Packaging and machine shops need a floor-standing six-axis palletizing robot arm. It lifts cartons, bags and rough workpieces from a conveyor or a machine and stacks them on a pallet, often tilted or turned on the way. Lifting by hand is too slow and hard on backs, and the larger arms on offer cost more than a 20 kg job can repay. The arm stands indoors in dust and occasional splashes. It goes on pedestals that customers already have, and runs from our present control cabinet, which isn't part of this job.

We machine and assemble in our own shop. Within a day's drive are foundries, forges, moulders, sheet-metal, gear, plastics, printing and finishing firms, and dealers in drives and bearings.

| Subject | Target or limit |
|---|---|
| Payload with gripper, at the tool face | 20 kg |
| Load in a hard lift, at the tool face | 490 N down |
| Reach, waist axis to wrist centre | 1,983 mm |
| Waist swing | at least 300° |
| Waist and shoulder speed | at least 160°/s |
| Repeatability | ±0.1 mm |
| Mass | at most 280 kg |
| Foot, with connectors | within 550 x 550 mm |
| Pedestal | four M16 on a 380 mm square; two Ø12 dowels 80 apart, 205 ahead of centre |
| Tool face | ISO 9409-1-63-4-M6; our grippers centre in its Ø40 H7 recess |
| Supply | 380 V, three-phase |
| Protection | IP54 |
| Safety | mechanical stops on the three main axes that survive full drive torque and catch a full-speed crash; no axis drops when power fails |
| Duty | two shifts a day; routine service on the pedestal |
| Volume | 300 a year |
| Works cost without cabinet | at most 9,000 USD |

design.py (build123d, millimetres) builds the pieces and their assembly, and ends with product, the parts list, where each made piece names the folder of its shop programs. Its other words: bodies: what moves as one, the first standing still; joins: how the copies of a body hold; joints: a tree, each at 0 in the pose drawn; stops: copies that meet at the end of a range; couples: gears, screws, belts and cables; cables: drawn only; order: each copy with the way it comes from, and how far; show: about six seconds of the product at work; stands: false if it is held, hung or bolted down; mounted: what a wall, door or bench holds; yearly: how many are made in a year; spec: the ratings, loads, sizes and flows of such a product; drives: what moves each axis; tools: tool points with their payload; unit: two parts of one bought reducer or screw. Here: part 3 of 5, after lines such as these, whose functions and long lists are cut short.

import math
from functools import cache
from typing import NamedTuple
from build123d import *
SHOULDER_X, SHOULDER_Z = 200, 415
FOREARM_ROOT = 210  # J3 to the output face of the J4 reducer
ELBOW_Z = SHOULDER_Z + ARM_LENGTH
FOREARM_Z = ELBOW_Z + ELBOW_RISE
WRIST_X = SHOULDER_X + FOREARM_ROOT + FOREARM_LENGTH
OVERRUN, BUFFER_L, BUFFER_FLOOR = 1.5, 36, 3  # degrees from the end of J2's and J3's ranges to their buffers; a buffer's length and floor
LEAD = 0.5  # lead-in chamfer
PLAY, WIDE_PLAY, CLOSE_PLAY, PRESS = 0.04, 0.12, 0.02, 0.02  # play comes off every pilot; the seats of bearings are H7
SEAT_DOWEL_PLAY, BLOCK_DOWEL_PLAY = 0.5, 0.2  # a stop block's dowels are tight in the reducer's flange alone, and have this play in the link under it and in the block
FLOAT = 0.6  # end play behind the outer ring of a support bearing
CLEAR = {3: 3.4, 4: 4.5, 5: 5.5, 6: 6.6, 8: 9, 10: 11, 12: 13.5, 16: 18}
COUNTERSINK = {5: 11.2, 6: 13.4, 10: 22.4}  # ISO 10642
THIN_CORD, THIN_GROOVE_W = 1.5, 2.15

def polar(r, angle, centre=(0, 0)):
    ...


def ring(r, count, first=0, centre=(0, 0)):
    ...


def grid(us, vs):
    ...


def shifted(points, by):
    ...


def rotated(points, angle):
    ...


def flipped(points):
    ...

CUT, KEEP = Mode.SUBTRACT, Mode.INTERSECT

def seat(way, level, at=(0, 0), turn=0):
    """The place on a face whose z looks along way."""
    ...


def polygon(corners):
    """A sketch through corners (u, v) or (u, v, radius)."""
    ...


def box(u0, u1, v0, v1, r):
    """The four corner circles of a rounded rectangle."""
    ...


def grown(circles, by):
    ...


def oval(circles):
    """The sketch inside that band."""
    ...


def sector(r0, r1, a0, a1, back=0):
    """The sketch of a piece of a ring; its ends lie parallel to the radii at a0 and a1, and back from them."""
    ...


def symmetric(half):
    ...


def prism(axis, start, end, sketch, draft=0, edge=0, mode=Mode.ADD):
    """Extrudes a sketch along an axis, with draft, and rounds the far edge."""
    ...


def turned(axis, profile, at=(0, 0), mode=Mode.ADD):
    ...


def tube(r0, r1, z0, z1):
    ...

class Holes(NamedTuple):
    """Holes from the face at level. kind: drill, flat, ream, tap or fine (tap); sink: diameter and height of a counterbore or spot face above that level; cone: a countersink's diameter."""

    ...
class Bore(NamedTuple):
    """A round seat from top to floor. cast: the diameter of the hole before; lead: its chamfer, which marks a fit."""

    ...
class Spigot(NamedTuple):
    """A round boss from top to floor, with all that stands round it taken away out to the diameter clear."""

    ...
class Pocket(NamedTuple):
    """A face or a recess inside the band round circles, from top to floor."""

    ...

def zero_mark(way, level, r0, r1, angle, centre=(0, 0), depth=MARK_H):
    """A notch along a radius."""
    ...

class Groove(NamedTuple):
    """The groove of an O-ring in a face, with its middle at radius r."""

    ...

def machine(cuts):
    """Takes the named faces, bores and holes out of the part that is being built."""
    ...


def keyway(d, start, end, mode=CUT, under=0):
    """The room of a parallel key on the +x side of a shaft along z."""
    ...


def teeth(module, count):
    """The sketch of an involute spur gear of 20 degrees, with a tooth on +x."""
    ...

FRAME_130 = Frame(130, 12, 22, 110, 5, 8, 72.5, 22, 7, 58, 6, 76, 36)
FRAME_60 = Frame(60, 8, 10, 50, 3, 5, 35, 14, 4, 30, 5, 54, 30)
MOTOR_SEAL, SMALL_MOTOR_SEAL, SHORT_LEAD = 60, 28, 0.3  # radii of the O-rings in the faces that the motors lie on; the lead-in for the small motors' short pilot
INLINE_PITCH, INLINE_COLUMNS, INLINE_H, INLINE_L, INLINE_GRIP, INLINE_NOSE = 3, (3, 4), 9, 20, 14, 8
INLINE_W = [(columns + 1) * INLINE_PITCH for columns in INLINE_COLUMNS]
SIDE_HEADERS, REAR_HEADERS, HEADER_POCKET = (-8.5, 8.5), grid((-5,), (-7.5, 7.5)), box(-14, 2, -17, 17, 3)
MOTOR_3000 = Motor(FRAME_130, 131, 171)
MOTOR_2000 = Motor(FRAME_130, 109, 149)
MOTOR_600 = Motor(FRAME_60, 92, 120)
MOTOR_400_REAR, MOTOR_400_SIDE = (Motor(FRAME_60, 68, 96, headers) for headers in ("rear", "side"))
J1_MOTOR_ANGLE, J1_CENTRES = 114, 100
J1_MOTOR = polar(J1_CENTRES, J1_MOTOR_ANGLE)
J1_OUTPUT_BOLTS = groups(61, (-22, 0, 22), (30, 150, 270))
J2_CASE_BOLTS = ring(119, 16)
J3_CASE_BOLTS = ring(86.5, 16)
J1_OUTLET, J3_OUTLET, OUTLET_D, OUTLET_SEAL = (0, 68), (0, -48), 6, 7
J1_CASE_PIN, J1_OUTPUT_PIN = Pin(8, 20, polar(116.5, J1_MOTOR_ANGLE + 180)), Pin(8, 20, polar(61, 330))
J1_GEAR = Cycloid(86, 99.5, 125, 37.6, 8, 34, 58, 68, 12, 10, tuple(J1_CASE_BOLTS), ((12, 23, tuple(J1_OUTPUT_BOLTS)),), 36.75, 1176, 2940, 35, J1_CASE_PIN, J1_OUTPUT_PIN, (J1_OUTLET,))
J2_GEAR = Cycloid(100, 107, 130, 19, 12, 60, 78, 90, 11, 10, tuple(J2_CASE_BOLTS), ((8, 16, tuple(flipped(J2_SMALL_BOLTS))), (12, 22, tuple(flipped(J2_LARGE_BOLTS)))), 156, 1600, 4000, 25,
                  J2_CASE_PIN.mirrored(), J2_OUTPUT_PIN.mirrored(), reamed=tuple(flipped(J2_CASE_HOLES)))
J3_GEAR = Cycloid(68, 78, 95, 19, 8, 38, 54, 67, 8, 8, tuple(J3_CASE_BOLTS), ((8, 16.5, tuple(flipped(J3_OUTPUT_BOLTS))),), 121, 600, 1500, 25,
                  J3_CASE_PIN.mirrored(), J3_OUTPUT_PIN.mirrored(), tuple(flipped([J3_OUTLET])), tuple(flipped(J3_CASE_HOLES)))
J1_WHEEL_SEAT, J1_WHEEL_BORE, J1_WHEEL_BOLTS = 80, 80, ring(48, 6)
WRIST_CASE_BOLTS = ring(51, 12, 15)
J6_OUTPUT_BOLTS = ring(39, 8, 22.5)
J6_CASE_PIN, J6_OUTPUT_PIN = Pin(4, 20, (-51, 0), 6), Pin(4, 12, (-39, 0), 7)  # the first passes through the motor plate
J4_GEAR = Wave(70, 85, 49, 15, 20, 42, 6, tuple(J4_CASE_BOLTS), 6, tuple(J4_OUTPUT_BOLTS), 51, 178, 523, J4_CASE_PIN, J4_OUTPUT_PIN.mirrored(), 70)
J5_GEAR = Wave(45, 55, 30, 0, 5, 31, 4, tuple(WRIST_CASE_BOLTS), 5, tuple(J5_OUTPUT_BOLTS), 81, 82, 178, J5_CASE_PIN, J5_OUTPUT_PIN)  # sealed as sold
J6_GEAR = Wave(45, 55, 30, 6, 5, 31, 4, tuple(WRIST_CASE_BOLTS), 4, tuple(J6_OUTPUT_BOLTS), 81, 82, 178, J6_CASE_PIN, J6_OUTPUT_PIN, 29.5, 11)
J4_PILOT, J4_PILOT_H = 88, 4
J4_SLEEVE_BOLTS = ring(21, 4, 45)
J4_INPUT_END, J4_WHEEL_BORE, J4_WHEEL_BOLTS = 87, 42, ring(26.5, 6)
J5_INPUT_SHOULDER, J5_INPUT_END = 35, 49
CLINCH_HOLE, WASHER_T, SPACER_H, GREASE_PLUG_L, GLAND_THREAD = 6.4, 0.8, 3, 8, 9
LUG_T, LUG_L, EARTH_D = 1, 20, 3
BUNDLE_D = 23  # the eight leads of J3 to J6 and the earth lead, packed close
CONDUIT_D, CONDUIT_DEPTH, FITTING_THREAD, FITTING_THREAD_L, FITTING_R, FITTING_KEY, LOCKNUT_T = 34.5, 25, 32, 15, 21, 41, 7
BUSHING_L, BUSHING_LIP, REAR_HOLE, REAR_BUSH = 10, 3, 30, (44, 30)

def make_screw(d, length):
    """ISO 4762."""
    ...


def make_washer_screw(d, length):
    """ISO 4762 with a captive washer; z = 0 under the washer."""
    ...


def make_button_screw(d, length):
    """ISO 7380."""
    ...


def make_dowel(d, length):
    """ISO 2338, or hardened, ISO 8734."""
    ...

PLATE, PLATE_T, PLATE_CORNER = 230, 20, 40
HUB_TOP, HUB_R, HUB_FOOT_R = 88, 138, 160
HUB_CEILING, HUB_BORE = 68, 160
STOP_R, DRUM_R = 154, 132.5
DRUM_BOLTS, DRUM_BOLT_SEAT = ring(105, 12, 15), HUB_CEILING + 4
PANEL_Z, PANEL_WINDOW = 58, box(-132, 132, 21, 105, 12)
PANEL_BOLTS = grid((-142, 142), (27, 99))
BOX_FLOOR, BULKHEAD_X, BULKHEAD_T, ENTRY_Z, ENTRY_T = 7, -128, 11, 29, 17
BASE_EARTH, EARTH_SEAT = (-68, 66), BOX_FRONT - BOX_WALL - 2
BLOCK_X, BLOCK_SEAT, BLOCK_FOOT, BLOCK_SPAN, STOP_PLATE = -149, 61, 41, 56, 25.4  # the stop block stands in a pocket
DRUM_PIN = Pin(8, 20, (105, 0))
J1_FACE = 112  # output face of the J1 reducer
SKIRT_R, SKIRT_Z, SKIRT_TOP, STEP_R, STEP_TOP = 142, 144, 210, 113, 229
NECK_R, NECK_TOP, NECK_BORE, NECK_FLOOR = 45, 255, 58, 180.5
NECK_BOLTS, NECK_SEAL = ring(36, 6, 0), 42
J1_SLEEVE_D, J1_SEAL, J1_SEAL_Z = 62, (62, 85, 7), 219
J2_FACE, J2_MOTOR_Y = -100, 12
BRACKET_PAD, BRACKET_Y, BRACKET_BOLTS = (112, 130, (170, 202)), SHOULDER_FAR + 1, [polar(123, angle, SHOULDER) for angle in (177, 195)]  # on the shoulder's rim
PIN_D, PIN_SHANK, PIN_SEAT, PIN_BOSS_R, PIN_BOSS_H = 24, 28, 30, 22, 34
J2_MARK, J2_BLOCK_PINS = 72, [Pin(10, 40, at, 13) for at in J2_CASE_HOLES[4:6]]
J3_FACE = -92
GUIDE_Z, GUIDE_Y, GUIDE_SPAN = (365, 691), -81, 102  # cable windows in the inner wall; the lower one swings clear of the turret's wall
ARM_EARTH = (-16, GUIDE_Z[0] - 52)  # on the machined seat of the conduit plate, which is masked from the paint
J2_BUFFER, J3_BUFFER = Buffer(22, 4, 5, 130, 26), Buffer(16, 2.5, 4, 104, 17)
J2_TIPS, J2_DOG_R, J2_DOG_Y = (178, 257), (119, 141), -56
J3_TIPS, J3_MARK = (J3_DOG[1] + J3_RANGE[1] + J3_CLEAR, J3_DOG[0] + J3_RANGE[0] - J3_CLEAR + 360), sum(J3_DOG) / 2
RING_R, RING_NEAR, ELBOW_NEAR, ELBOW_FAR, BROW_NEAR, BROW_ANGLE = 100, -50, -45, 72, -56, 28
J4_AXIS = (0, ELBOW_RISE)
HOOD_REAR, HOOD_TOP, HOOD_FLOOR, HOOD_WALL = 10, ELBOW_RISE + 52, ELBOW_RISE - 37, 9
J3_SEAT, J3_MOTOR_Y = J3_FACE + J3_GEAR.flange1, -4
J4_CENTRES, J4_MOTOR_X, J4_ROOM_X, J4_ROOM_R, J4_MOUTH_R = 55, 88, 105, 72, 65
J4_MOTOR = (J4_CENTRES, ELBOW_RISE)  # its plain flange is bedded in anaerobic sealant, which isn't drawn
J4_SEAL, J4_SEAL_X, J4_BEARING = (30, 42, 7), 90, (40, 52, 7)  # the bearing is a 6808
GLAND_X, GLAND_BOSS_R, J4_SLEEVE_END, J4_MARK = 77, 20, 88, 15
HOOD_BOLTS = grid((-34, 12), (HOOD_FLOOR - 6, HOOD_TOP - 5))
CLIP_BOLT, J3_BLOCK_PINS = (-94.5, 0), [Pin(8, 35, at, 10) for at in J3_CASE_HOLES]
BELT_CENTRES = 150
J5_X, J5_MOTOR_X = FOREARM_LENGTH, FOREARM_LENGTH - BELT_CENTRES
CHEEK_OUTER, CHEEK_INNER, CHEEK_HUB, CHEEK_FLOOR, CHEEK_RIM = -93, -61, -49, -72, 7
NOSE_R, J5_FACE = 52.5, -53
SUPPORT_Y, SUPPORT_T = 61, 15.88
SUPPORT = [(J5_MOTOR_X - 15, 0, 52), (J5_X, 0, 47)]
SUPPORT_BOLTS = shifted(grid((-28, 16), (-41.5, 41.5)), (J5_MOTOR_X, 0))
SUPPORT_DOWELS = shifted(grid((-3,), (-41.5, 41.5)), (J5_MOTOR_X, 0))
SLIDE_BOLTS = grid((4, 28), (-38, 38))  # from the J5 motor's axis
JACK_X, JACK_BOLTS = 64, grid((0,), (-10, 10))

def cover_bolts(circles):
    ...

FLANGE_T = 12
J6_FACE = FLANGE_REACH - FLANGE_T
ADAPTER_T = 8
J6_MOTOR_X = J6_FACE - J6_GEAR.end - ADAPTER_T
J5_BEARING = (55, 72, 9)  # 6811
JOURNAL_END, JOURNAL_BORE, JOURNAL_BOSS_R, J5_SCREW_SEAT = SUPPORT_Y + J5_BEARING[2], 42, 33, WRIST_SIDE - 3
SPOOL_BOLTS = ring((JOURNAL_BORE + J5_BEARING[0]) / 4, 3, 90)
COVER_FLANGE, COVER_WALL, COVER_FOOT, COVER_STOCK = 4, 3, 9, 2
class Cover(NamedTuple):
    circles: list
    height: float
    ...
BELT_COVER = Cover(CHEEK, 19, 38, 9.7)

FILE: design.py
CABLE_COVER = Cover(SUPPORT, 33, 3, 11.7)  # it stands 3 clear of the combs, their screws and the coil cup


def cover_body(c):
    with BuildPart() as body:
        prism("Z", -COVER_STOCK, COVER_FLANGE, oval(c.circles), 2, 0.5)
        prism("Z", COVER_FLANGE, c.height, oval(grown(c.circles, -COVER_FOOT)), c.slope, 2)
        fillet(body.faces().filter_by(Plane.XY).sort_by(Axis.Z)[1].inner_wires()[0].edges(), 2)
    return body.part


def cover_room(c):
    with BuildPart() as room:
        prism("Z", -COVER_STOCK, c.height - COVER_WALL, oval(grown(c.circles, -c.inside)), c.slope, 2)
    return room.part


def cover(c):
    with BuildPart() as casting:
        add(cover_body(c))
        add(cover_room(c), mode=CUT)
        machine(c.cuts())
    return casting.part


def make_belt_cover():
    return cover(BELT_COVER)


def make_cable_cover():
    return cover(CABLE_COVER)


# ---------------------------------------------------------------- waist: drum, sleeve, motor plate and stop
THIN_SHEET, SHEET, THICK_SHEET, HEAVY_SHEET = 1.9, 3.04, 4.76, 6.35
DRUM_FOOT = HUB_TOP - 6
DRUM_FLOOR, DRUM_BORE, DRUM_TOP = J1_FACE + 4, 252, SKIRT_Z - 1
J1_SLEEVE_BORE, COLLAR_D, COLLAR_T, J1_SLEEVE_TOP = 54, 78, 4, STEP_TOP + 3
COLLAR_PLAY = 0.1  # the drum seats on the reducer, whose O-ring presses the collar down and keeps it from turning
COLLAR_FLOOR = J1_FACE - COLLAR_T - COLLAR_PLAY
OUTLET_Z = 100  # old grease leaves under the reducer, and through the drum to a plug on its far side
DRUM_CUTS = {
    "base bolts": Holes("-Z", HUB_TOP, DRUM_BOLTS, 12, DRUM_FLOOR - HUB_TOP, "tap", True),
    "output bolts": Holes("-Z", DRUM_FOOT, J1_OUTPUT_BOLTS, CLEAR[12], J1_FACE - DRUM_FOOT, through=True),
    "base dowel": DRUM_PIN.hole("+Z", DRUM_FLOOR, depth=DRUM_FLOOR - HUB_TOP, through=True),
    "output dowel": J1_OUTPUT_PIN.hole("+Z", J1_FACE),
    "grease way": Holes("+Y", DRUM_R, [(J1_OUTLET[0], OUTLET_Z)], 7, DRUM_R - J1_OUTLET[1] + OUTLET_D / 2),
    "grease outlet": Holes("+Y", DRUM_R, [(J1_OUTLET[0], OUTLET_Z)], 8, GREASE_PLUG_L + 2, "fine"),
    "grease drop": Holes("+Z", J1_FACE, [J1_OUTLET], OUTLET_D, J1_FACE - OUTLET_Z),
    "J1 zero mark": zero_mark("+Z", DRUM_TOP, DRUM_R - 0.5, DRUM_R + 3, 90, depth=10),
}
PILOT_R = HUB_BORE / 2 - WIDE_PLAY / 2
DRUM_UNDER = [(J1_SLEEVE_BORE / 2, DRUM_FOOT), (PILOT_R - LEAD, DRUM_FOOT), (PILOT_R, DRUM_FOOT + LEAD), (PILOT_R, HUB_TOP), (DRUM_R - 1, HUB_TOP), (DRUM_R, HUB_TOP + 1), (DRUM_R, DRUM_TOP)]
DRUM_INSIDE = [(DRUM_BORE / 2, DRUM_TOP), (DRUM_BORE / 2, DRUM_FLOOR), (J1_GEAR.output + LEAD, DRUM_FLOOR), (J1_GEAR.output, DRUM_FLOOR - LEAD), (J1_GEAR.output, J1_FACE), (COLLAR_D / 2 + 0.5, J1_FACE),
               (COLLAR_D / 2 + 0.5, COLLAR_FLOOR), (J1_SLEEVE_BORE / 2, COLLAR_FLOOR)]


def make_waist_drum():
    with BuildPart() as drum:
        turned("Z", DRUM_UNDER + DRUM_INSIDE)
        machine(DRUM_CUTS)
    return drum.part


def sleeve_profile(d, bore, collar, collar_t, length):
    """Outside and inside of a cable sleeve, each from its free end; z = 0 on the collar's seat."""
    r = d / 2 - PLAY / 2
    return [(r - 1, length), (r, length - 3), (r, 0), (collar / 2, 0), (collar / 2, -collar_t)], [(bore / 2 + 1, length), (bore / 2, length - 1), (bore / 2, 1 - collar_t), (bore / 2 + 1, -collar_t)]


J1_SLEEVE = sleeve_profile(J1_SLEEVE_D, J1_SLEEVE_BORE, COLLAR_D, COLLAR_T, J1_SLEEVE_TOP - J1_FACE)
J4_SLEEVE = sleeve_profile(J4_SEAL[0], 24, 52, COLLAR_T, FOREARM_ROOT + J4_PILOT_H - J4_SLEEVE_END)
SLEEVE_GROOVE = tube(13.75, J4_SEAL[0] / 2, 4, 4 + THIN_GROOVE_W)  # for its O-ring
J4_SLEEVE_CUTS = {"bolts": Holes("-Z", -COLLAR_T, J4_SLEEVE_BOLTS, CLEAR[3], COLLAR_T, through=True)}


def make_j1_sleeve():
    with BuildPart() as sleeve:
        turned("Z", J1_SLEEVE[0] + J1_SLEEVE[1][::-1])
    return sleeve.part


def make_j4_sleeve():
    with BuildPart() as sleeve:
        turned("Z", J4_SLEEVE[0] + J4_SLEEVE[1][::-1])
        turned("Z", SLEEVE_GROOVE, mode=CUT)
        machine(J4_SLEEVE_CUTS)
    return sleeve.part


J1_PLATE_T, J1_PLATE_SPIGOT, J1_PLATE_SEAT = 20, 4, 7.5
J1_PLATE = box(-FRAME_130.side / 2, FRAME_130.side / 2, -FRAME_130.side / 2, FRAME_130.side / 2, FRAME_130.side / 10)
J1_PLATE_CUTS = {
    "motor pilot": Bore("+Z", J1_PLATE_T, J1_PLATE_T - 6, FRAME_130.pilot, lead=LEAD),
    "motor seal": Groove("+Z", J1_PLATE_T, MOTOR_SEAL),
    "pinion way": Bore("+Z", J1_PLATE_T - 6, -J1_PLATE_SPIGOT - 0.5, 52),
    "neck bolts": Holes("+Z", J1_PLATE_SEAT, NECK_BOLTS, CLEAR[6], J1_PLATE_SEAT, through=True, sink=(11, 7)),
    "motor bolts": Holes("+Z", J1_PLATE_T, FRAME_130.bolts(), 8, J1_PLATE_T, "tap", True),
    "spigot": Spigot("-Z", -J1_PLATE_SPIGOT, 0, NECK_BORE - PLAY, 186, lead=LEAD),
    "seal groove": Groove("-Z", 0, NECK_SEAL),
}


def make_j1_motor_plate():
    """z = 0 on the turret's neck."""
    with BuildPart() as plate:
        prism("Z", -J1_PLATE_SPIGOT, J1_PLATE_T, oval(J1_PLATE))
        machine(J1_PLATE_CUTS)
    return plate.part


PIN_R, PIN_OUT, SHANK_R = PIN_D / 2, 22, PIN_SHANK / 2 + 0.025
PIN_OUTSIDE = [(PIN_R - 1, -PIN_OUT), (PIN_R, 1 - PIN_OUT), (PIN_R, -1.5), (SHANK_R, 0.5), (SHANK_R, PIN_SEAT - 1), (SHANK_R - 1, PIN_SEAT)]
# The J1 block's tongue bears the drive's peak of 11.4 kN at 295 MPa. In a crash it bends along its taper, takes 1,300 J by 70 degrees, and is replaced; the arm brings 910 J at full speed, load and reach.
# It pushes with 40 kN at most: 620 MPa in the pin, which is hardened to a yield of 1,000, and 390 MPa at the mouth of the pin's seat, whose iron bears 480.
TONGUE_HALF, TONGUE_ROOT, TONGUE_KNEE, BLOCK_FOOT_H, BLOCK_H = 7, 11, SKIRT_Z - PIN_OUT - 3 - BLOCK_SEAT, 18, SKIRT_Z - 2 - BLOCK_SEAT
J1_STOP = 180 - math.degrees(math.asin((PIN_R + TONGUE_HALF) / STOP_R))
BLOCK_OUTLINE = symmetric([(BLOCK_FOOT, 0), (BLOCK_FOOT, BLOCK_FOOT_H, 1), (TONGUE_ROOT, BLOCK_FOOT_H, 4), (TONGUE_HALF, TONGUE_KNEE), (TONGUE_HALF, BLOCK_H, 1)])
BLOCK_CUTS = {"bolts": Holes("+Z", BLOCK_FOOT_H, grid((-BLOCK_SPAN / 2, BLOCK_SPAN / 2), (0,)), CLEAR[10], BLOCK_FOOT_H, through=True, cone=COUNTERSINK[10])}
# Each of the other blocks sits on two hardened dowels, which stand through the reducer's flange and end in blind holes, and four or five case screws hold it down.
# In a crash the block slips until the dowels take its shear; J2's block pulls on its screws with 23 kN each, under half of their preload.
J2_BLOCK_TURN, J2_FOOT, J2_HEAD_R, J2_BLOCK_SEAT, J2_BLOCK_H = 213.75, (108.5, 145, -40, 40), 119, 4, 37
J2_FOOT_T, J2_BLOCK_TIPS, J2_BLOCK_BOLTS = J2_BLOCK_SEAT + J2_GEAR.bolt, [tip - J2_BLOCK_TURN for tip in J2_TIPS], J2_CASE_BOLTS[8:12]


def block_holes(pins, gear, turn=0):
    """From a block's underside, for what stands of its dowels above the reducer's flange."""
    pin = pins[0]
    return Holes("-Z", 0, rotated([p.at for p in pins], turn), pin.d + BLOCK_DOWEL_PLAY, pin.length - pin.depth - (gear.flange1 - gear.flange0) + 0.5)


J2_BLOCK_CUTS = {
    "bolts": Holes("+Z", J2_BLOCK_SEAT, rotated(J2_BLOCK_BOLTS, -J2_BLOCK_TURN), CLEAR[10], J2_BLOCK_SEAT, through=True, sink=(17, J2_BLOCK_H - J2_BLOCK_SEAT)),
    "dowels": block_holes(J2_BLOCK_PINS, J2_GEAR, -J2_BLOCK_TURN),
}
J3_FOOT, J3_BAND_R, J3_BLOCK_SEAT = (J3_GEAR.case + 0.5, J3_GEAR.flange, 195.5, 299.5), (96, 118), 4.8
J3_FOOT_T, J3_BLOCK_BOLTS = J3_BLOCK_SEAT + J3_GEAR.bolt, J3_CASE_BOLTS[9:14]
J3_BLOCK_CUTS = {
    "step": Bore("+Z", STOP_PLATE, J3_FOOT_T, 2 * J3_BAND_R[0], cast=2 * J3_GEAR.case),
    "bolts": Holes("+Z", J3_BLOCK_SEAT, J3_BLOCK_BOLTS, CLEAR[8], J3_BLOCK_SEAT, through=True, sink=(14, J3_FOOT_T - J3_BLOCK_SEAT)),
    "dowels": block_holes(J3_BLOCK_PINS, J3_GEAR),
}

def make_stop_pin():
    """Hardened, and pressed into the turret; z = 0 on the skirt's face."""
    with BuildPart() as pin:
        turned("Z", [(0, -PIN_OUT), *PIN_OUTSIDE, (0, PIN_SEAT)])
    return pin.part


def make_stop_block():
    """z = 0 in the base's pocket, whose ends take the shear and clock it."""
    with BuildPart() as block:
        prism("Y", -STOP_PLATE / 2, STOP_PLATE / 2, polygon(BLOCK_OUTLINE))
        machine(BLOCK_CUTS)
    return block.part


def buffer_holes(buffer, tips):
    for at in buffer.seats(tips):
        add(buffer.tapped().solids()[0].moved(at), mode=CUT)


def j2_block_head():
    return sector(J2_HEAD_R, J2_FOOT[1], *J2_BLOCK_TIPS, BUFFER_L)


def make_j2_stop_block():
    """z = 0 on the flange of the J2 reducer, and x through its middle."""
    with BuildPart() as block:
        prism("Z", 0, J2_FOOT_T, sector(*J2_FOOT))
        prism("Z", J2_FOOT_T, J2_BLOCK_H, j2_block_head())
        machine(J2_BLOCK_CUTS)
        buffer_holes(J2_BUFFER, J2_BLOCK_TIPS)
    return block.part


def j3_block_blank():
    """The band that carries the buffers, and inside it a longer foot for five screws."""
    with BuildSketch() as sketch:
        add(sector(*J3_FOOT))
        add(sector(J3_GEAR.flange - 1, J3_BAND_R[1], *J3_TIPS, BUFFER_L))
    return sketch.sketch


def make_j3_stop_block():
    """z = 0 on the flange of the J3 reducer."""
    with BuildPart() as block:
        prism("Z", 0, STOP_PLATE, j3_block_blank())
        machine(J3_BLOCK_CUTS)
        buffer_holes(J3_BUFFER, J3_TIPS)
    return block.part


def cup(buffer):
    """z = 0 on its block."""
    bolt, bore = CLEAR[buffer.bolt] / 2, buffer.d / 2 - buffer.wall
    with BuildPart() as piece:
        turned("Z", [*buffer.outside(), (bolt, 0), (bolt, BUFFER_FLOOR), (bore, BUFFER_FLOOR), (bore, BUFFER_L)])
    return piece.part


def make_j2_buffer():
    return cup(J2_BUFFER)


def make_j3_buffer():
    return cup(J3_BUFFER)


# ---------------------------------------------------------------- spur gears (z = 0 at the toothed end)
class Gear(NamedTuple):
    module: float
    count: int
    width: float
    length: float
    hub: float
    bore: float
    recess: tuple = None  # diameter and depth, for the heads of its screws

    def inside(self):
        if not self.recess:
            return chamfered_bore(self.bore, self.length)
        r, floor = self.recess[0] / 2, self.length - self.recess[1]
        return [(r, self.length), (r, floor + 1), (r - 1, floor), *chamfered_bore(self.bore, floor)]  # the corner is broken for the quench

    def outside(self):
        """The blank, from the hub's end."""
        tip = self.module * (self.count / 2 + 1)
        hub = [(self.hub / 2 - LEAD, self.length), (self.hub / 2, self.length - LEAD), (self.hub / 2, self.width)] if self.hub else []
        return [*hub, (tip - LEAD, self.width), (tip, self.width - LEAD), (tip, LEAD), (tip - LEAD, 0)]


J1_PINION, J1_WHEEL = Gear(2, 23, 18, 78, 36, FRAME_130.shaft), Gear(2, 77, 14, 14, 0, J1_WHEEL_BORE, (108, 5.5))
J4_PINION, J4_WHEEL = Gear(1.25, 32, 14, 32, 24, FRAME_60.shaft), Gear(1.25, 56, 12, 12, 0, J4_WHEEL_BORE)
J1_WEB = J1_WHEEL.width - J1_WHEEL.recess[1]
J1_WHEEL_CUTS = {"bolts": Holes("+Z", J1_WEB, J1_WHEEL_BOLTS, CLEAR[5], J1_WEB, through=True)}
J4_WHEEL_CUTS = {"bolts": Holes("+Z", J4_WHEEL.width, J4_WHEEL_BOLTS, CLEAR[4], J4_WHEEL.width, through=True)}


def chamfered_bore(d, length, lead=LEAD):
    return [(d / 2 + lead, length), (d / 2, length - lead), (d / 2, lead), (d / 2 + lead, 0)]


def gear(g, cuts=None):
    with BuildPart() as wheel:
        prism("Z", 0, g.width, teeth(g.module, g.count))
        if g.hub:
            turned("Z", tube(0, g.hub / 2, g.width, g.length))
        turned("Z", g.outside() + g.inside()[::-1], mode=KEEP)
        if cuts:
            machine(cuts)
        else:
            keyway(g.bore, 0, g.length)
    return wheel.part


def make_j1_pinion():
    return gear(J1_PINION)


def make_j1_wheel():
    return gear(J1_WHEEL, J1_WHEEL_CUTS)


def make_j4_pinion():
    return gear(J4_PINION)


def make_j4_wheel():
    return gear(J4_WHEEL, J4_WHEEL_CUTS)


# ---------------------------------------------------------------- flat pieces (z = 0 on the face that they lie on)
class Flat(NamedTuple):
    """An outline and openings, each the band round its circles."""

    thickness: float
    outline: list
    openings: list

    def sketch(self):
        with BuildSketch() as sketch:
            add(oval(self.outline))
            for opening in self.openings:
                add(oval(opening), mode=CUT)
        return sketch.sketch


def rounds(places, d):
    return [[(*p, d / 2)] for p in places]


def flat(f, cuts=None):
    with BuildPart() as plate:
        prism("Z", 0, f.thickness, f.sketch())
        machine(cuts or {})
    return plate.part


# End washers and discs clamp a pinion or a pulley against its shaft's shoulder; the disc is also the motor pulley's outer flange.
J1_WASHER, J4_WASHER, PULLEY_DISC = Flat(HEAVY_SHEET, [(0, 0, 18)], []), Flat(THICK_SHEET, [(0, 0, 12)], []), Flat(THICK_SHEET, [(0, 0, 21)], [])
M6_END, M5_END = ({"bolt": Holes("+Z", t, [(0, 0)], CLEAR[d], t, through=True, cone=COUNTERSINK[d])} for t, d in ((HEAVY_SHEET, 6), (THICK_SHEET, 5)))
# The harness is laid into the guide's slot, and the jaw is screwed down on it.
GUIDE_T, GUIDE_HALF, JAW_BACK, JAW_HALF, JAW_PLAY = 8, (60, 38), 10, 34, 0.4
GUIDE_BOLTS, JAW_BOLTS = grid((-GUIDE_SPAN / 2, GUIDE_SPAN / 2), (0,)), grid((-26, 26), (GUIDE_T / 2,))
GUIDE_OUTLINE = symmetric([(GUIDE_HALF[0], -GUIDE_HALF[1], 8), (*GUIDE_HALF, 8), (BUNDLE_D / 2, GUIDE_HALF[1], 1), (BUNDLE_D / 2, -BUNDLE_D / 2, BUNDLE_D / 2 - 1)])
JAW_OUTLINE = symmetric([(BUNDLE_D / 2 - JAW_PLAY, BUNDLE_D / 2 - 1, 1), (BUNDLE_D / 2 - JAW_PLAY, GUIDE_HALF[1]), (JAW_HALF, GUIDE_HALF[1]), (JAW_HALF, GUIDE_HALF[1] + JAW_BACK, 2)])
GUIDE_CUTS = {"bolts": Holes("+Z", GUIDE_T, GUIDE_BOLTS, CLEAR[5], GUIDE_T, through=True), "jaw bolts": Holes("+Y", GUIDE_HALF[1], JAW_BOLTS, 4, 12, "tap")}
JAW_CUTS = {"bolts": Holes("+Y", GUIDE_HALF[1] + JAW_BACK, JAW_BOLTS, CLEAR[4], JAW_BACK, through=True)}
EARTH_WAY = (33, 20)  # the upper arm's earth lead comes back out through the conduit plate
CONDUIT_PLATE = Flat(GUIDE_T, box(-GUIDE_HALF[0], GUIDE_HALF[0], -GUIDE_HALF[1], GUIDE_HALF[1], 8), rounds([(0, 0)], FITTING_THREAD + 0.5))
CONDUIT_PLATE_CUTS = {"bolts": GUIDE_CUTS["bolts"], "earth way": Holes("+Z", GUIDE_T, [EARTH_WAY], EARTH_D + 2, GUIDE_T, through=True)}
REAR_COVER_T, REAR_FOOT, REAR_TAB = 12, HOOD_FLOOR - 11, (-60, 138)
REAR_OUTLINE = [(22, -HOOD_TOP, 4), (22, -REAR_FOOT, 4), (REAR_TAB[0], -REAR_FOOT, 2), (REAR_TAB[0], -REAR_TAB[1], 2), (ELBOW_NEAR, -REAR_TAB[1], 2), (ELBOW_NEAR, -HOOD_TOP, 2)]
REAR_COVER_CUTS = {"bolts": Holes("+Z", REAR_COVER_T, flipped(HOOD_BOLTS), CLEAR[4], REAR_COVER_T, through=True)}


def make_j1_end_washer():
    return flat(J1_WASHER, M6_END)


def make_j4_end_washer():
    return flat(J4_WASHER, M5_END)


def make_pulley_disc():
    return flat(PULLEY_DISC, M5_END)


def make_harness_guide():
    with BuildPart() as guide:
        prism("Z", 0, GUIDE_T, polygon(GUIDE_OUTLINE))
        machine(GUIDE_CUTS)
    return guide.part


def make_conduit_plate():
    return flat(CONDUIT_PLATE, CONDUIT_PLATE_CUTS)


def make_guide_jaw():
    with BuildPart() as jaw:
        prism("Z", 0, GUIDE_T, polygon(JAW_OUTLINE))
        machine(JAW_CUTS)
    return jaw.part


def rear_cover_blank():
    with BuildSketch() as sketch:
        add(polygon(REAR_OUTLINE))
        add(oval(rounds(flipped([J4_AXIS]), REAR_HOLE)[0]), mode=CUT)
    return sketch.sketch


def make_rear_cover():
    with BuildPart() as plate:
        prism("Z", 0, REAR_COVER_T, rear_cover_blank())
        machine(REAR_COVER_CUTS)
    return plate.part


# The connector plate takes two size 10B bulkhead housings (83 x 32 holes) and, between them, the battery box; its y looks down.
CONNECTORS, CONNECTOR_BOLTS = grid((-85, 85), (-85,)), grid((-41.5, 41.5), (-16, 16))
CONNECTOR_FLANGE, CONNECTOR_BACK = 4, 7
# The plate and the box's rim are bedded in a film of silicone sealant, which isn't drawn
# The battery box has z = 0 on the plate, and y up. Its lid seats on the rim, which leaves the gasket squeezed by a fifth.
CELL_ROOM, CELL_BOX, CELL_RIM = box(-25, 25, -31, 31, 5), box(-28, 28, -34, 34, 8), box(-38, 38, -41, 41, 5)
RIM_T, CELL_FLOOR, CELL_BACK, GASKET_T, GASKET_SEAT, GASKET_W = 6, -22, -31, 1.5, 1.2, 5
LID_BOLTS, BOARD_BOLTS, GLAND_AT = grid((-34, 34), (-24, 24)), grid((0,), (-26, 26)), (0, -16)
CELL_BOX_BOLTS = grid((-34, 34), (0,))  # from behind the plate, so that the box stays when its lid is off
BOARD_T, BOARD, BOARD_SOCKET, BOARD_CELLS = 1.6, grown(CELL_ROOM, -1), (0, 2), grid((-15.5, 15.5), (26,))
BOARD_WAY, HOLDER_PEGS = 6, [p for at in BOARD_CELLS for p in shifted([(6, -2.75), (-6, -49.25)], at)]
CELL_AXIS, RIBBON_R = 10.2, 7.7  # of an AA cell in its holder
CELL_BOX_CUTS = {
    "gasket seat": Pocket("+Z", RIM_T, RIM_T - GASKET_SEAT, grown(CELL_ROOM, GASKET_W + 0.7)),
    "room": Pocket("+Z", RIM_T - GASKET_SEAT, CELL_FLOOR, CELL_ROOM),
    "lid bolts": Holes("+Z", RIM_T, LID_BOLTS, CLEAR[3], RIM_T, through=True),
    "box bolts": Holes("+Z", RIM_T, CELL_BOX_BOLTS, 3, RIM_T, "tap", True),
    "board bolts": Holes("+Z", CELL_FLOOR, BOARD_BOLTS, 3, 6.2, "tap"),
    "gland": Holes("-Z", CELL_BACK, [GLAND_AT], 12, CELL_FLOOR - CELL_BACK, "fine", True),
}
LID = Flat(THIN_SHEET, CELL_RIM, rounds(LID_BOLTS, CLEAR[3]))
GASKET = Flat(GASKET_T, grown(CELL_ROOM, GASKET_W), [grown(CELL_ROOM, 0.5)])
PANEL = Flat(THICK_SHEET, box(-152, 152, -112, -14, 6),
             [*(shifted(box(-30, 30, -17.5, 17.5, 3), at) for at in CONNECTORS), shifted(grown(CELL_BOX, 0.3), (0, -PANEL_Z)), *rounds(flipped(PANEL_BOLTS), CLEAR[5])])
PANEL_CUTS = {
    "connector bolts": Holes("+Z", THICK_SHEET, [p for at in CONNECTORS for p in shifted(CONNECTOR_BOLTS, at)], 4, THICK_SHEET, "tap", True),
    "lid bolts": Holes("+Z", THICK_SHEET, shifted(LID_BOLTS, (0, -PANEL_Z)), 3, THICK_SHEET, "tap", True),
    "box bolts": Holes("+Z", THICK_SHEET, shifted(CELL_BOX_BOLTS, (0, -PANEL_Z)), CLEAR[3], THICK_SHEET, through=True),
}


def make_connector_plate():
    return flat(PANEL, PANEL_CUTS)


def make_battery_box():
    with BuildPart() as cell_box:
        prism("Z", 0, RIM_T, oval(CELL_RIM))
        prism("Z", 0, CELL_BACK, oval(CELL_BOX))
        machine(CELL_BOX_CUTS)
    return cell_box.part


def make_battery_lid():
    return flat(LID)


def make_lid_gasket():
    return flat(GASKET)


def make_battery_board():
    return flat(Flat(BOARD_T, BOARD, rounds(BOARD_BOLTS, 3.2) + rounds(HOLDER_PEGS, 2.6) + rounds([GLAND_AT], BOARD_WAY)))


@cache
def make_connector(columns):
    """Bought: a bulkhead housing with its insert and locking pins."""
    with BuildPart() as housing:
        prism("Z", 0, CONNECTOR_FLANGE, oval(box(-46.5, 46.5, -21.5, 21.5, 4)))
        prism("Z", CONNECTOR_FLANGE, 28, oval(box(-36, 36, -21.5, 21.5, 5)), edge=1)
        prism("Z", 0, -CONNECTOR_BACK, oval(box(-29, 29, -17, 17, 3)))
        prism("Z", 16, 28, oval(box(-31, 31, -17, 17, 3)), mode=CUT)
        for x in (-22, 22):
            turned("Y", tube(0, 3, 21, 26), (x, 18))
            turned("Y", tube(0, 3, -26, -21), (x, 18))
        machine({"bolts": Holes("-Z", 0, CONNECTOR_BOLTS, CLEAR[4], CONNECTOR_FLANGE, through=True),
                 "contacts": Holes("+Z", 16, grid([48 * (k / (columns - 1) - 0.5) for k in range(columns)], (-9, 0, 9)), 2.5, 6, "flat")})
    return housing.part


class Clip(NamedTuple):
    """A cushioned P-clip, DIN 3016-1."""

    d: float
    width: float
    bolt: int
    t: float
    tab: float

    @property
    def centre(self):
        return -self.d / 2 - self.tab, self.d / 2 + self.t


HARNESS_CLIP, TURRET_CLIP = Clip(BUNDLE_D, 15, 5, 2, 8), Clip(20, 15, 5, 2, 8)  # the second takes the four leads of J1 and J2


@cache
def make_p_clip(c):
    """z = 0 under its screw."""
    with BuildPart() as clip:
        prism("Y", -c.width / 2, c.width / 2, polygon(tube(c.centre[0], c.bolt + 0.5, 0, c.t)))
        turned("Y", tube(c.d / 2, c.d / 2 + c.t - 0.1, -c.width / 2, c.width / 2), c.centre)
        machine({"bolt": Holes("-Z", 0, [(0, 0)], CLEAR[c.bolt], c.t, through=True)})
    return clip.part


# The bracket on the shoulder's rim carries the turret's clips, and on its shelf the conduit's lower end. z = 0 on the pad, and (x, -y) is the turret's (x, z)
BRACKET_X, BRACKET_FOOT, SHELF_Z, SHELF_BEND, SHELF_HALF = 52, 366, 440, 4, 24
CONDUIT_FOOT, TURRET_CLIPS = (90, 110), grid((60,), (385, 415))
SHELF_X, SHELF_OUT = (CONDUIT_FOOT[0] - SHELF_HALF, CONDUIT_FOOT[0] + SHELF_HALF), CONDUIT_FOOT[1] - BRACKET_Y
BRACKET_KNEE = SHELF_Z - THICK_SHEET - SHELF_BEND
BRACKET_CUTS = {
    "bolts": Holes("+Z", THICK_SHEET, flipped(BRACKET_BOLTS), CLEAR[5], THICK_SHEET, through=True),
    "clip bolts": Holes("+Z", THICK_SHEET, flipped(TURRET_CLIPS), 5, THICK_SHEET, "tap", True),
}


def bracket_leg():
    return polygon([(BRACKET_X, -BRACKET_KNEE + 5, 5), (SHELF_X[0], -BRACKET_KNEE + 5), (SHELF_X[0], -BRACKET_KNEE), (SHELF_X[1], -BRACKET_KNEE), (SHELF_X[1], -BRACKET_FOOT, 10), (BRACKET_X, -BRACKET_FOOT, 10)])


def bracket_shelf():
    """By x and the height above the pad."""
    root, end = THICK_SHEET + SHELF_BEND, SHELF_OUT + SHELF_HALF
    with BuildSketch() as sketch:
        add(polygon([(SHELF_X[0], root), (SHELF_X[1], root), (SHELF_X[1], end, 15), (SHELF_X[0], end, 15)]))
        add(oval([(CONDUIT_FOOT[0], SHELF_OUT, FITTING_THREAD / 2 + 0.25)]), mode=CUT)
    return sketch.sketch


def make_harness_bracket():
    with BuildPart() as bracket:
        prism("Z", 0, THICK_SHEET, bracket_leg())
        prism("X", *SHELF_X, sector(SHELF_BEND, SHELF_BEND + THICK_SHEET, 180, 270).moved(Pos(-BRACKET_KNEE, THICK_SHEET + SHELF_BEND)))
        prism("Y", -SHELF_Z, THICK_SHEET - SHELF_Z, bracket_shelf())
        machine(BRACKET_CUTS)
    return bracket.part


# Under the cable cover the four wrist leads arch over the window, gripped between two like combs. A third comb holds the sockets of J6's flat leads
COMB_T, COMB_HALF, COMB_H, COMB_BOLTS, COMB_SQUEEZE = 8, 35.5, 12, grid((-32, 32), (0,)), 0.25
COMB_ROW, COMB_LEADS = (-19, -7.5, 7.5, 19), (6, 7, 6, 7)
COMB_CUTS = {"bolts": Holes("+Z", COMB_H, COMB_BOLTS, CLEAR[3], COMB_H, through=True)}
SOCKET_HALF, SOCKET_H, SOCKET_ROW, SOCKET_BOLTS = 30, 13, (15, -15), grid((-26.5, 26.5), (0,))
SOCKET_COMB_CUTS = {"bolts": Holes("+Z", SOCKET_H, SOCKET_BOLTS, CLEAR[3], SOCKET_H, through=True)}


def lead_comb_outline():
    with BuildSketch() as sketch:
        add(polygon(tube(-COMB_HALF, COMB_HALF, 0, COMB_H)))
        for u, d in zip(COMB_ROW, COMB_LEADS):
            add(oval([(u, COMB_H + COMB_SQUEEZE, d / 2)]), mode=CUT)
    return sketch.sketch


def socket_comb_outline():
    with BuildSketch() as sketch:
        add(polygon(tube(-SOCKET_HALF, SOCKET_HALF, 0, SOCKET_H)))
        for u, width in zip(SOCKET_ROW, INLINE_W):
            add(polygon(tube(u - width / 2 - 0.2, u + width / 2 + 0.2, 0, INLINE_H)), mode=CUT)
    return sketch.sketch


def comb(outline, cuts):
    with BuildPart() as clamp:
        prism("Y", -COMB_T / 2, COMB_T / 2, outline)
        machine(cuts)
    return clamp.part


def make_lead_comb():
    return comb(lead_comb_outline(), COMB_CUTS)


def make_socket_comb():
    return comb(socket_comb_outline(), SOCKET_COMB_CUTS)


# ---------------------------------------------------------------- cable coil of J5 (origin on J5)
# J6's two flat leads, 10 x 1.6 and made for flexing, lie side by side in a clock-spring coil between a spool on the wrist and a cup on the support arm.
# The coil has 2.5 turns at J5 = 0; the arbor takes 2.93 and the cup 2.12, which allows 290 degrees for the joint's 260. It never bends under R16.8, 10 thicknesses, and doesn't twist.
FLAT_T, FLAT_W, COIL_TURNS, COIL_START = 1.6, 10, 2.5, 135
ARBOR_R, SPOOL_BORE, SPOOL_R, SPOOL_T, SPOOL_SPIGOT, SPOOL_SEAT, CURL_R, CURL_ANGLE = 16, 20, 30, 6, 4, 2.5, 10, 135
CUP_R, CUP_WALL, CUP_H, CUP_LID, CUP_SEAT, CUP_BOLTS, CUP_NOSE_R = 29, 1.5, 21, 2, 18, grid((-42,), (-17, 17)), 7
COIL_END, SLOT_W = COIL_START - 360 * COIL_TURNS, FLAT_T - 0.1  # both slots pinch the leads
SLOT_LIP_R = 0.5  # the leads flex over a lip where they leave each slot
CURL_AT = polar(ARBOR_R + FLAT_T / 2 - CURL_R, -COIL_END)
CUP_INLET = [polar(along, 180 - COIL_START + 90, polar(CUP_R - FLAT_T / 2, -COIL_START)) for along in (0, 42)]
SPOOL_CUTS = {"bolts": Holes("+Z", SPOOL_SEAT, flipped(SPOOL_BOLTS), CLEAR[3], SPOOL_SEAT, through=True, sink=(6.2, SPOOL_T - SPOOL_SEAT))}
CUP_CUTS = {"bolts": Holes("+Z", CUP_SEAT, CUP_BOLTS, CLEAR[3], CUP_SEAT, through=True, sink=(6.2, CUP_H + CUP_LID - CUP_SEAT))}


def coil_room(room, slot, mouth):
    """The sketch of the coil's room and of a slot that runs out into it, with the lip beside its mouth rounded."""
    with BuildSketch() as sketch:
        add([room, slot])
        fillet(sketch.vertices().sort_by_distance((*mouth, 0))[0], SLOT_LIP_R)
    return sketch.sketch


def make_coil_spool():
    """z = 0 on the journal's end. The leads curl through the arbor's wall into its bore."""
    spigot, top = JOURNAL_BORE / 2 - 0.2, SUPPORT_Y + SUPPORT_T + CUP_H - 1 - JOURNAL_END
    curl = sector(CURL_R - SLOT_W / 2, CURL_R + SLOT_W / 2, -COIL_END, CURL_ANGLE - COIL_END).moved(Pos(*CURL_AT))
    with BuildSketch() as room:
        Circle(CUP_R)
        Circle(ARBOR_R, mode=CUT)
    with BuildPart() as spool:
        turned("Z", [(spigot - 3, -SPOOL_SPIGOT), (spigot - LEAD, -SPOOL_SPIGOT), (spigot, LEAD - SPOOL_SPIGOT), (spigot, 0), (SPOOL_R, 0), (SPOOL_R, SPOOL_T), (ARBOR_R, SPOOL_T), (ARBOR_R, top, 1),
                     (SPOOL_BORE / 2, top), (SPOOL_BORE / 2, SPOOL_T - 2)])
        prism("Z", SPOOL_T, top, coil_room(room.sketch, curl, polar(CURL_R, CURL_ANGLE / 2 - COIL_END, CURL_AT)), mode=CUT)
        machine(SPOOL_CUTS)
    return spool.part


def make_coil_cup():
    """z = 0 on the support arm. The leads come in on a tangent, through a slot in its nose."""
    with BuildPart() as cup_body:
        prism("Z", 0, CUP_H + CUP_LID, oval([(0, 0, CUP_R + CUP_WALL), *((*at, CUP_NOSE_R) for at in CUP_BOLTS[::-1])]), edge=1)
        prism("Z", 0, CUP_H, coil_room(oval([(0, 0, CUP_R)]), oval([(*at, SLOT_W / 2) for at in CUP_INLET]), (-CUP_R, 0)), mode=CUT)
        machine(CUP_CUTS)
    return cup_body.part


# ---------------------------------------------------------------- belt drive of J5
BELT_PITCH, BELT_W, BELT_BACK, CORD_LINE, GROOVE_R, GROOVE_DEPTH = 5, 10, 1.7, 0.57, 1.6, 2.16  # HTD 5M
PULLEY_Y, PULLEY_FACE = -102.5, 11.5


class Pulley(NamedTuple):
    """z = 0 at the outer end."""

    count: int
    length: float

    @property
    def r(self):
        return self.count * BELT_PITCH / math.tau - CORD_LINE

    def outside(self):
        flange = [(self.r - 0.3, 0), (self.r, 0.3), (self.r, PULLEY_FACE), (self.r + 2.5, PULLEY_FACE)]
        return flange + [(self.r + 2.5, self.length - LEAD), (self.r + 2, self.length)]

    def grooves(self):
        return [[(*polar(r, 360 * k / self.count), GROOVE_R) for r in (self.r - GROOVE_DEPTH + GROOVE_R, self.r + GROOVE_R)] for k in range(self.count)]


MOTOR_PULLEY = Pulley(24, CHEEK_FLOOR - FRAME_60.shoulder - PULLEY_Y)
REDUCER_PULLEY = Pulley(32, J5_FACE - J5_INPUT_SHOULDER - PULLEY_Y)


def pulley(p):
    with BuildPart() as wheel:
        turned("Z", p.outside() + chamfered_bore(FRAME_60.shaft, p.length))
        for groove in p.grooves():
            prism("Z", 0, PULLEY_FACE, oval(groove), mode=CUT)
        keyway(FRAME_60.shaft, 0, p.length)
    return wheel.part


def make_motor_pulley():
    return pulley(MOTOR_PULLEY)


def make_reducer_pulley():
    return pulley(REDUCER_PULLEY)


def make_belt():
    """Its teeth are drawn on the free runs only."""
    wheels = [(0, 0, MOTOR_PULLEY.r), (BELT_CENTRES, 0, REDUCER_PULLEY.r)]
    slope = math.degrees(math.asin((REDUCER_PULLEY.r - MOTOR_PULLEY.r) / BELT_CENTRES))
    run = [polar(along, slope, polar(MOTOR_PULLEY.r - GROOVE_DEPTH + GROOVE_R, 90 + slope)) for along in range(15, BELT_CENTRES - 14, BELT_PITCH)]
    with BuildPart() as belt:
        prism("Z", 0, BELT_W, oval(grown(wheels, BELT_BACK)))
        prism("Z", 0, BELT_W, oval(wheels), mode=CUT)
        with BuildSketch():
            with Locations(*run, *flipped(run)):
                Circle(GROOVE_R - 0.1)
        extrude(amount=BELT_W)
    return belt.part


SLIDE_R, SLIDE_END, SLIDE_TRAVEL = 43.5, 36, 2
TAB_X, TAB_W, TAB_H, TAB_BEND = 45, 16, 18, 3
SLIDE = Flat(SHEET, [(SLIDE_END - 2, 2 - SLIDE_R, 2), (SLIDE_END - 2, SLIDE_R - 2, 2), (0, 0, SLIDE_R)],
             [*rounds([(0, 0)], FRAME_60.pilot + 0.3), *([(x - SLIDE_TRAVEL, y, CLEAR[4] / 2), (x + SLIDE_TRAVEL, y, CLEAR[4] / 2)] for x, y in SLIDE_BOLTS)])
SLIDE_CUTS = {"nut holes": Holes("+Z", SHEET, FRAME_60.bolts(), CLINCH_HOLE, SHEET, through=True)}
JACK_L, JACK_H, JACK_LINE = 12, 14, 9
JACK_BLOCK = box(-JACK_L / 2, JACK_L / 2, -16, 16, 1)
JACK_CUTS = {
    "bolts": Holes("+Z", JACK_H, JACK_BOLTS, CLEAR[4], JACK_H, through=True),
    "jack bolt": Holes("+X", JACK_L / 2, [(0, JACK_LINE)], 4, JACK_L, "tap", True),
}


def make_j5_motor_plate():
    """The jack bolt pushes on its tab to tension the belt."""
    inner = TAB_X - SHEET
    with BuildPart() as plate:
        add(flat(SLIDE, SLIDE_CUTS))
        prism("Y", -TAB_W / 2, TAB_W / 2, polygon([(SLIDE_END, 0), (TAB_X, 0, TAB_BEND + SHEET), (TAB_X, TAB_H), (inner, TAB_H), (inner, SHEET, TAB_BEND), (SLIDE_END, SHEET)]))
    return plate.part


def make_jack_block():
    return flat(Flat(JACK_H, JACK_BLOCK, []), JACK_CUTS)


# ---------------------------------------------------------------- support arm, J6 motor plate and tool flange
SUPPORT_SEAT = 9
ARCH_R, J5_PLUG_X = 21, J5_MOTOR_X - REAR_HEADERS[0][0]
COMB_X, INLINE_X, SOCKET_COMB_X = J5_PLUG_X - ARCH_R, 600, 614
SUPPORT_BLANK = Flat(SUPPORT_T, SUPPORT, [box(J5_MOTOR_X - 49, J5_MOTOR_X + 25, -26, 26, 14), [(J5_X, 0, J5_BEARING[1] / 2 - 3)]])
SUPPORT_CUTS = {
    "bearing seat": Bore("-Z", 0, J5_BEARING[2] + FLOAT, J5_BEARING[1], (J5_X, 0), J5_BEARING[1] - 6, LEAD),  # H7: the ring floats, since the reducer locates the wrist
    "dowels": Holes("-Z", 0, SUPPORT_DOWELS, 5 + CLOSE_PLAY, 9, "ream"),  # a sliding fit from an oversize reamer, as the dowels are tight in the fork
    "bolts": Holes("+Z", SUPPORT_SEAT, SUPPORT_BOLTS, CLEAR[6], SUPPORT_SEAT, through=True, sink=(11, SUPPORT_T - SUPPORT_SEAT)),
    "cover bolts": Holes("+Z", SUPPORT_T, cover_bolts(SUPPORT), 3, 8, "tap"),
    "comb bolts": Holes("+Z", SUPPORT_T, [(x, u) for x, bolts in ((COMB_X, COMB_BOLTS), (SOCKET_COMB_X, SOCKET_BOLTS)) for u, _ in bolts], 3, 8.5, "tap"),
    "cup bolts": Holes("+Z", SUPPORT_T, shifted(CUP_BOLTS, (J5_X, 0)), 3, 8.5, "tap"),
    "J5 zero mark": zero_mark("-Z", 0, SUPPORT[1][2] - 6, SUPPORT[1][2] + 1, 0, (J5_X, 0)),
}


def make_support_arm():
    """The far cheek of the fork."""
    return flat(SUPPORT_BLANK, SUPPORT_CUTS)


ADAPTER_R = J6_GEAR.case - WIDE_PLAY / 2
ADAPTER_OUTSIDE = [(ADAPTER_R - LEAD, ADAPTER_T), (ADAPTER_R, ADAPTER_T - LEAD), (ADAPTER_R, LEAD), (ADAPTER_R - LEAD, 0)]
ADAPTER_INSIDE = chamfered_bore(FRAME_60.pilot, ADAPTER_T, SHORT_LEAD)  # H7, for the pilots of motor and reducer
ADAPTER_CUTS = {
    "case bolts": Holes("+Z", ADAPTER_T, WRIST_CASE_BOLTS, CLEAR[4], ADAPTER_T, through=True),
    "motor bolts": Holes("+Z", ADAPTER_T, FRAME_60.bolts(), 5, ADAPTER_T, "tap", True),
    "dowel": J6_CASE_PIN.hole("+Z", ADAPTER_T, depth=ADAPTER_T, through=True),
    "motor seal": Groove("+Z", ADAPTER_T, SMALL_MOTOR_SEAL),
}


def make_j6_motor_plate():
    with BuildPart() as plate:
        turned("Z", ADAPTER_OUTSIDE + ADAPTER_INSIDE[::-1])
        machine(ADAPTER_CUTS)
    return plate.part


# The tool face has the holes and the H7 centring recess of ISO 9409-1-63-4-M6, without the outer spigot; z = 0 on the reducer's output.
FLANGE_R, FLANGE_SKIRT, FLANGE_SEAT, TOOL_CIRCLE, TOOL_RECESS = 47, 4, FLANGE_T - 4.5, 63, (40, 6)
FLANGE_OUTSIDE = [(FLANGE_R - 1, FLANGE_T), (FLANGE_R, FLANGE_T - 1), (FLANGE_R, -FLANGE_SKIRT)]
FLANGE_BACK = [(J6_GEAR.output + LEAD, -FLANGE_SKIRT), (J6_GEAR.output, LEAD - FLANGE_SKIRT), (J6_GEAR.output, 0), (0, 0)]
FLANGE_FRONT = [(TOOL_RECESS[0] / 2 + LEAD, FLANGE_T), (TOOL_RECESS[0] / 2, FLANGE_T - LEAD), (TOOL_RECESS[0] / 2, FLANGE_T - TOOL_RECESS[1]), (0, FLANGE_T - TOOL_RECESS[1])]
FLANGE_CUTS = {
    "output bolts": Holes("+Z", FLANGE_SEAT, J6_OUTPUT_BOLTS, CLEAR[4], FLANGE_SEAT, through=True, sink=(8, FLANGE_T - FLANGE_SEAT)),
    "tool bolts": Holes("+Z", FLANGE_T, ring(TOOL_CIRCLE / 2, 4, 45), 6, FLANGE_T, "tap", True),
    "tool dowel": Holes("+Z", FLANGE_T, [polar(TOOL_CIRCLE / 2, 90)], 6, 7, "ream"),
    "output dowel": J6_OUTPUT_PIN.tight_hole("+Z", FLANGE_T, depth=FLANGE_T, through=True),
    "J6 zero mark": zero_mark("+Z", FLANGE_T, FLANGE_R, FLANGE_R + 3, 0, depth=FLANGE_T - 2),
}


def make_tool_flange():
    with BuildPart() as flange:
        turned("Z", FLANGE_OUTSIDE + FLANGE_BACK + FLANGE_FRONT[::-1])
        machine(FLANGE_CUTS)
    return flange.part


# ---------------------------------------------------------------- where things stand
FLOOR = Location()
AT_J2, AT_J3 = Pos(SHOULDER_X, 0, SHOULDER_Z), Pos(SHOULDER_X, 0, ELBOW_Z)
AT_J4, AT_J5 = Pos(SHOULDER_X + FOREARM_ROOT, 0, FOREARM_Z), Pos(WRIST_X, 0, FOREARM_Z)
AT_PANEL, AT_CELLS = seat("-X", -PLATE), seat("-X", -PLATE - THICK_SHEET, (0, PANEL_Z), 180)
AT_BOARD, AT_GLAND = AT_CELLS * Pos(Z=CELL_FLOOR + SPACER_H), AT_CELLS * seat("-Z", CELL_BACK, GLAND_AT)
AT_ENTRY = seat("-X", BULKHEAD_X, (0, ENTRY_Z))
AT_LUGS = [seat("-X", EARTH_SEAT, BASE_EARTH), AT_J2 * seat("+Y", GUIDE_Y, ARM_EARTH)]
AT_NECK, AT_PIN, AT_BLOCK = seat("+Z", NECK_TOP, J1_MOTOR), seat("+Z", SKIRT_Z, (STOP_R, 0)), seat("+Z", BLOCK_SEAT, (BLOCK_X, 0), 90)
AT_BUSHINGS = [seat("+Z", J1_SLEEVE_TOP - COLLAR_PLAY), seat("-Z", DRUM_FOOT)]

AT_J2_FLANGE, AT_J3_BLOCK = AT_J2 * seat("-Y", J2_FACE + J2_GEAR.flange0), AT_J3 * seat("-Y", J3_FACE + J3_GEAR.flange0)
AT_J2_BLOCK = AT_J2_FLANGE * Rot(Z=J2_BLOCK_TURN)
AT_BUFFERS = {2: [AT_J2_FLANGE * at for at in J2_BUFFER.seats(J2_TIPS)], 3: [AT_J3_BLOCK * at for at in J3_BUFFER.seats(J3_TIPS)]}
AT_BRACKET, AT_CLIP = seat("+Y", BRACKET_Y), AT_J3 * seat("+Y", ELBOW_FAR, CLIP_BOLT)
AT_TURRET_CLIPS = [seat("+Y", BRACKET_Y + THICK_SHEET, at) for at in TURRET_CLIPS]
AT_CONDUIT_PLATE, AT_GUIDE = (AT_J2 * seat("+Y", GUIDE_Y, (0, z)) for z in GUIDE_Z)
AT_FITTINGS = [seat("+Z", SHELF_Z, CONDUIT_FOOT), AT_CONDUIT_PLATE * seat("+Z", GUIDE_T, turn=195)]  # the bent one leans to the rear and a little up
AT_LOCKNUTS = [at * seat("-Z", -thickness) for at, thickness in zip(AT_FITTINGS, (THICK_SHEET, GUIDE_T))]
AT_SLIDE, AT_JACK = (AT_J4 * seat("-Y", CHEEK_FLOOR, (J5_MOTOR_X + x, 0)) for x in (0, JACK_X))
AT_SUPPORT, AT_FLANGE = AT_J4 * seat("+Y", SUPPORT_Y), AT_J5 * seat("+X", J6_FACE)
AT_BELT_COVER, AT_CABLE_COVER = AT_J4 * seat("-Y", CHEEK_OUTER), AT_SUPPORT * Pos(Z=SUPPORT_T)
AT_COMB, AT_SOCKET_COMB = (AT_CABLE_COVER * seat("+Z", 0, (x, 0), -90) for x in (COMB_X, SOCKET_COMB_X))
AT_SPOOL, AT_CUP = AT_J5 * seat("+Y", JOURNAL_END), AT_CABLE_COVER * Pos(X=J5_X)
WRIST_ROW = dict(zip([(6, 1), (5, 0), (5, 1), (6, 0)], COMB_ROW))  # the height of each lead between the combs
AT_INLINE = [AT_CABLE_COVER * seat("+X", INLINE_X, (-z, INLINE_H / 2)) for z in SOCKET_ROW]
AT_DISCS = [AT_J4 * seat("-Y", PULLEY_Y, (x, 0)) for x in (J5_MOTOR_X, J5_X)]
REDUCER = {1: seat("+Z", J1_FACE), 2: AT_J2 * seat("+Y", J2_FACE), 3: AT_J3 * seat("+Y", J3_FACE), 4: AT_J4 * seat("-X", 0), 5: AT_J5 * seat("-Y", J5_FACE), 6: AT_J5 * seat("-X", J6_FACE)}
MOTOR = {1: AT_NECK * seat("+Z", J1_PLATE_T, turn=90), 2: AT_J2 * seat("+Y", J2_MOTOR_Y, turn=180), 3: AT_J3 * seat("+Y", J3_MOTOR_Y, turn=-90), 4: AT_J3 * seat("-X", J4_MOTOR_X, J4_MOTOR),
         5: AT_J4 * seat("+Y", CHEEK_FLOOR, (J5_MOTOR_X, 0), 180), 6: AT_J5 * seat("-X", J6_MOTOR_X)}
MOTORS = {1: MOTOR_2000, 2: MOTOR_3000, 3: MOTOR_2000, 4: MOTOR_600, 5: MOTOR_400_REAR, 6: MOTOR_400_SIDE}
CYCLOIDS, WAVES = {1: J1_GEAR, 2: J2_GEAR, 3: J3_GEAR}, {4: J4_GEAR, 5: J5_GEAR, 6: J6_GEAR}
J1_ROTOR, J1_INPUT, J4_INPUT = MOTOR[1] * Rot(Z=J1_MOTOR_ANGLE - 90), REDUCER[1] * Rot(Z=J1_MOTOR_ANGLE), REDUCER[4] * Rot(Z=180 / J4_WHEEL.count)  # turned into mesh
AT_J1_PINION, AT_J4_PINION = J1_ROTOR * Pos(Z=-FRAME_130.shoulder - J1_PINION.length), MOTOR[4] * Pos(Z=-FRAME_60.shoulder - J4_PINION.length)
AT_J1_WHEEL, AT_J4_WHEEL = J1_INPUT * Pos(Z=J1_WHEEL_SEAT), J4_INPUT * Pos(Z=J4_INPUT_END)
AT_J4_SLEEVE, AT_J1_WASHER, AT_J4_WASHER = REDUCER[4] * Pos(Z=-J4_PILOT_H), AT_J1_PINION * seat("-Z", 0), AT_J4_PINION * seat("-Z", 0)
LINKS = ["base", "turret", "upper arm", "elbow", "forearm", "wrist", "flange"]
MOTOR_BODY = {1: "turret", 2: "turret", 3: "elbow", 4: "elbow", 5: "forearm", 6: "wrist"}


def on(frame, way, level, places=((0, 0),)):
    return [frame * seat(way, level, p) for p in places]


def at_holes(frame, holes):
    return on(frame, holes.way, holes.level, holes.at)


def at_socket(axis, k):
    _, mouth, along = MOTORS[axis].sockets()[k]
    return MOTOR[axis] * seat("+X", mouth, (0, along))


def at_header(axis, k):
    return MOTOR[axis] * MOTORS[axis].header(k)


def bearing_places(axis):
    g = CYCLOIDS[axis]
    return on(REDUCER[axis], "+Z", g.level(0.42) - g.bearing) + on(REDUCER[axis], "-Z", g.level(0.71) + g.bearing)


def disc_places(axis):
    g = CYCLOIDS[axis]
    return [REDUCER[axis] * Pos(Z=z) for z in (g.level(0.43), (g.level(0.43) + g.level(0.7)) / 2 + 0.5)]


class Standard(NamedTuple):
    """Standard parts of one size and job."""

    bought: str
    body: str
    places: list
    finish: str
    shape: tuple  # its function and sizes


GREASE_PLUG = "taper plug DIN 906 M8 x 1"
YELLOW, DARK, BLACK, STEEL = "#f9c42c paint", "#3d4143 paint", "#121214 paint", "blackened steel"


def cap(d, length, body, places, finish=STEEL):
    return Standard(f"ISO4762 M{d}x{length}", body, places, finish, (make_screw, d, length))


def button(d, length, body, places, finish=STEEL):
    return Standard(f"ISO7380 M{d}x{length}", body, places, finish, (make_button_screw, d, length))


def washered(d, length, body, places, finish=STEEL, washer="hardened"):
    return Standard(f"socket cap screw M{d} x {length} with captive {washer} washer, ISO 10644", body, places, finish, (make_washer_screw, d, length))


def dowel(pin, body, frame, way, level):
    return Standard(f"ISO2338 {pin.d}x{pin.length}", body, [frame * seat(way, level, pin.at) * Pos(Z=-pin.depth)], "steel", (make_dowel, pin.d, pin.length))
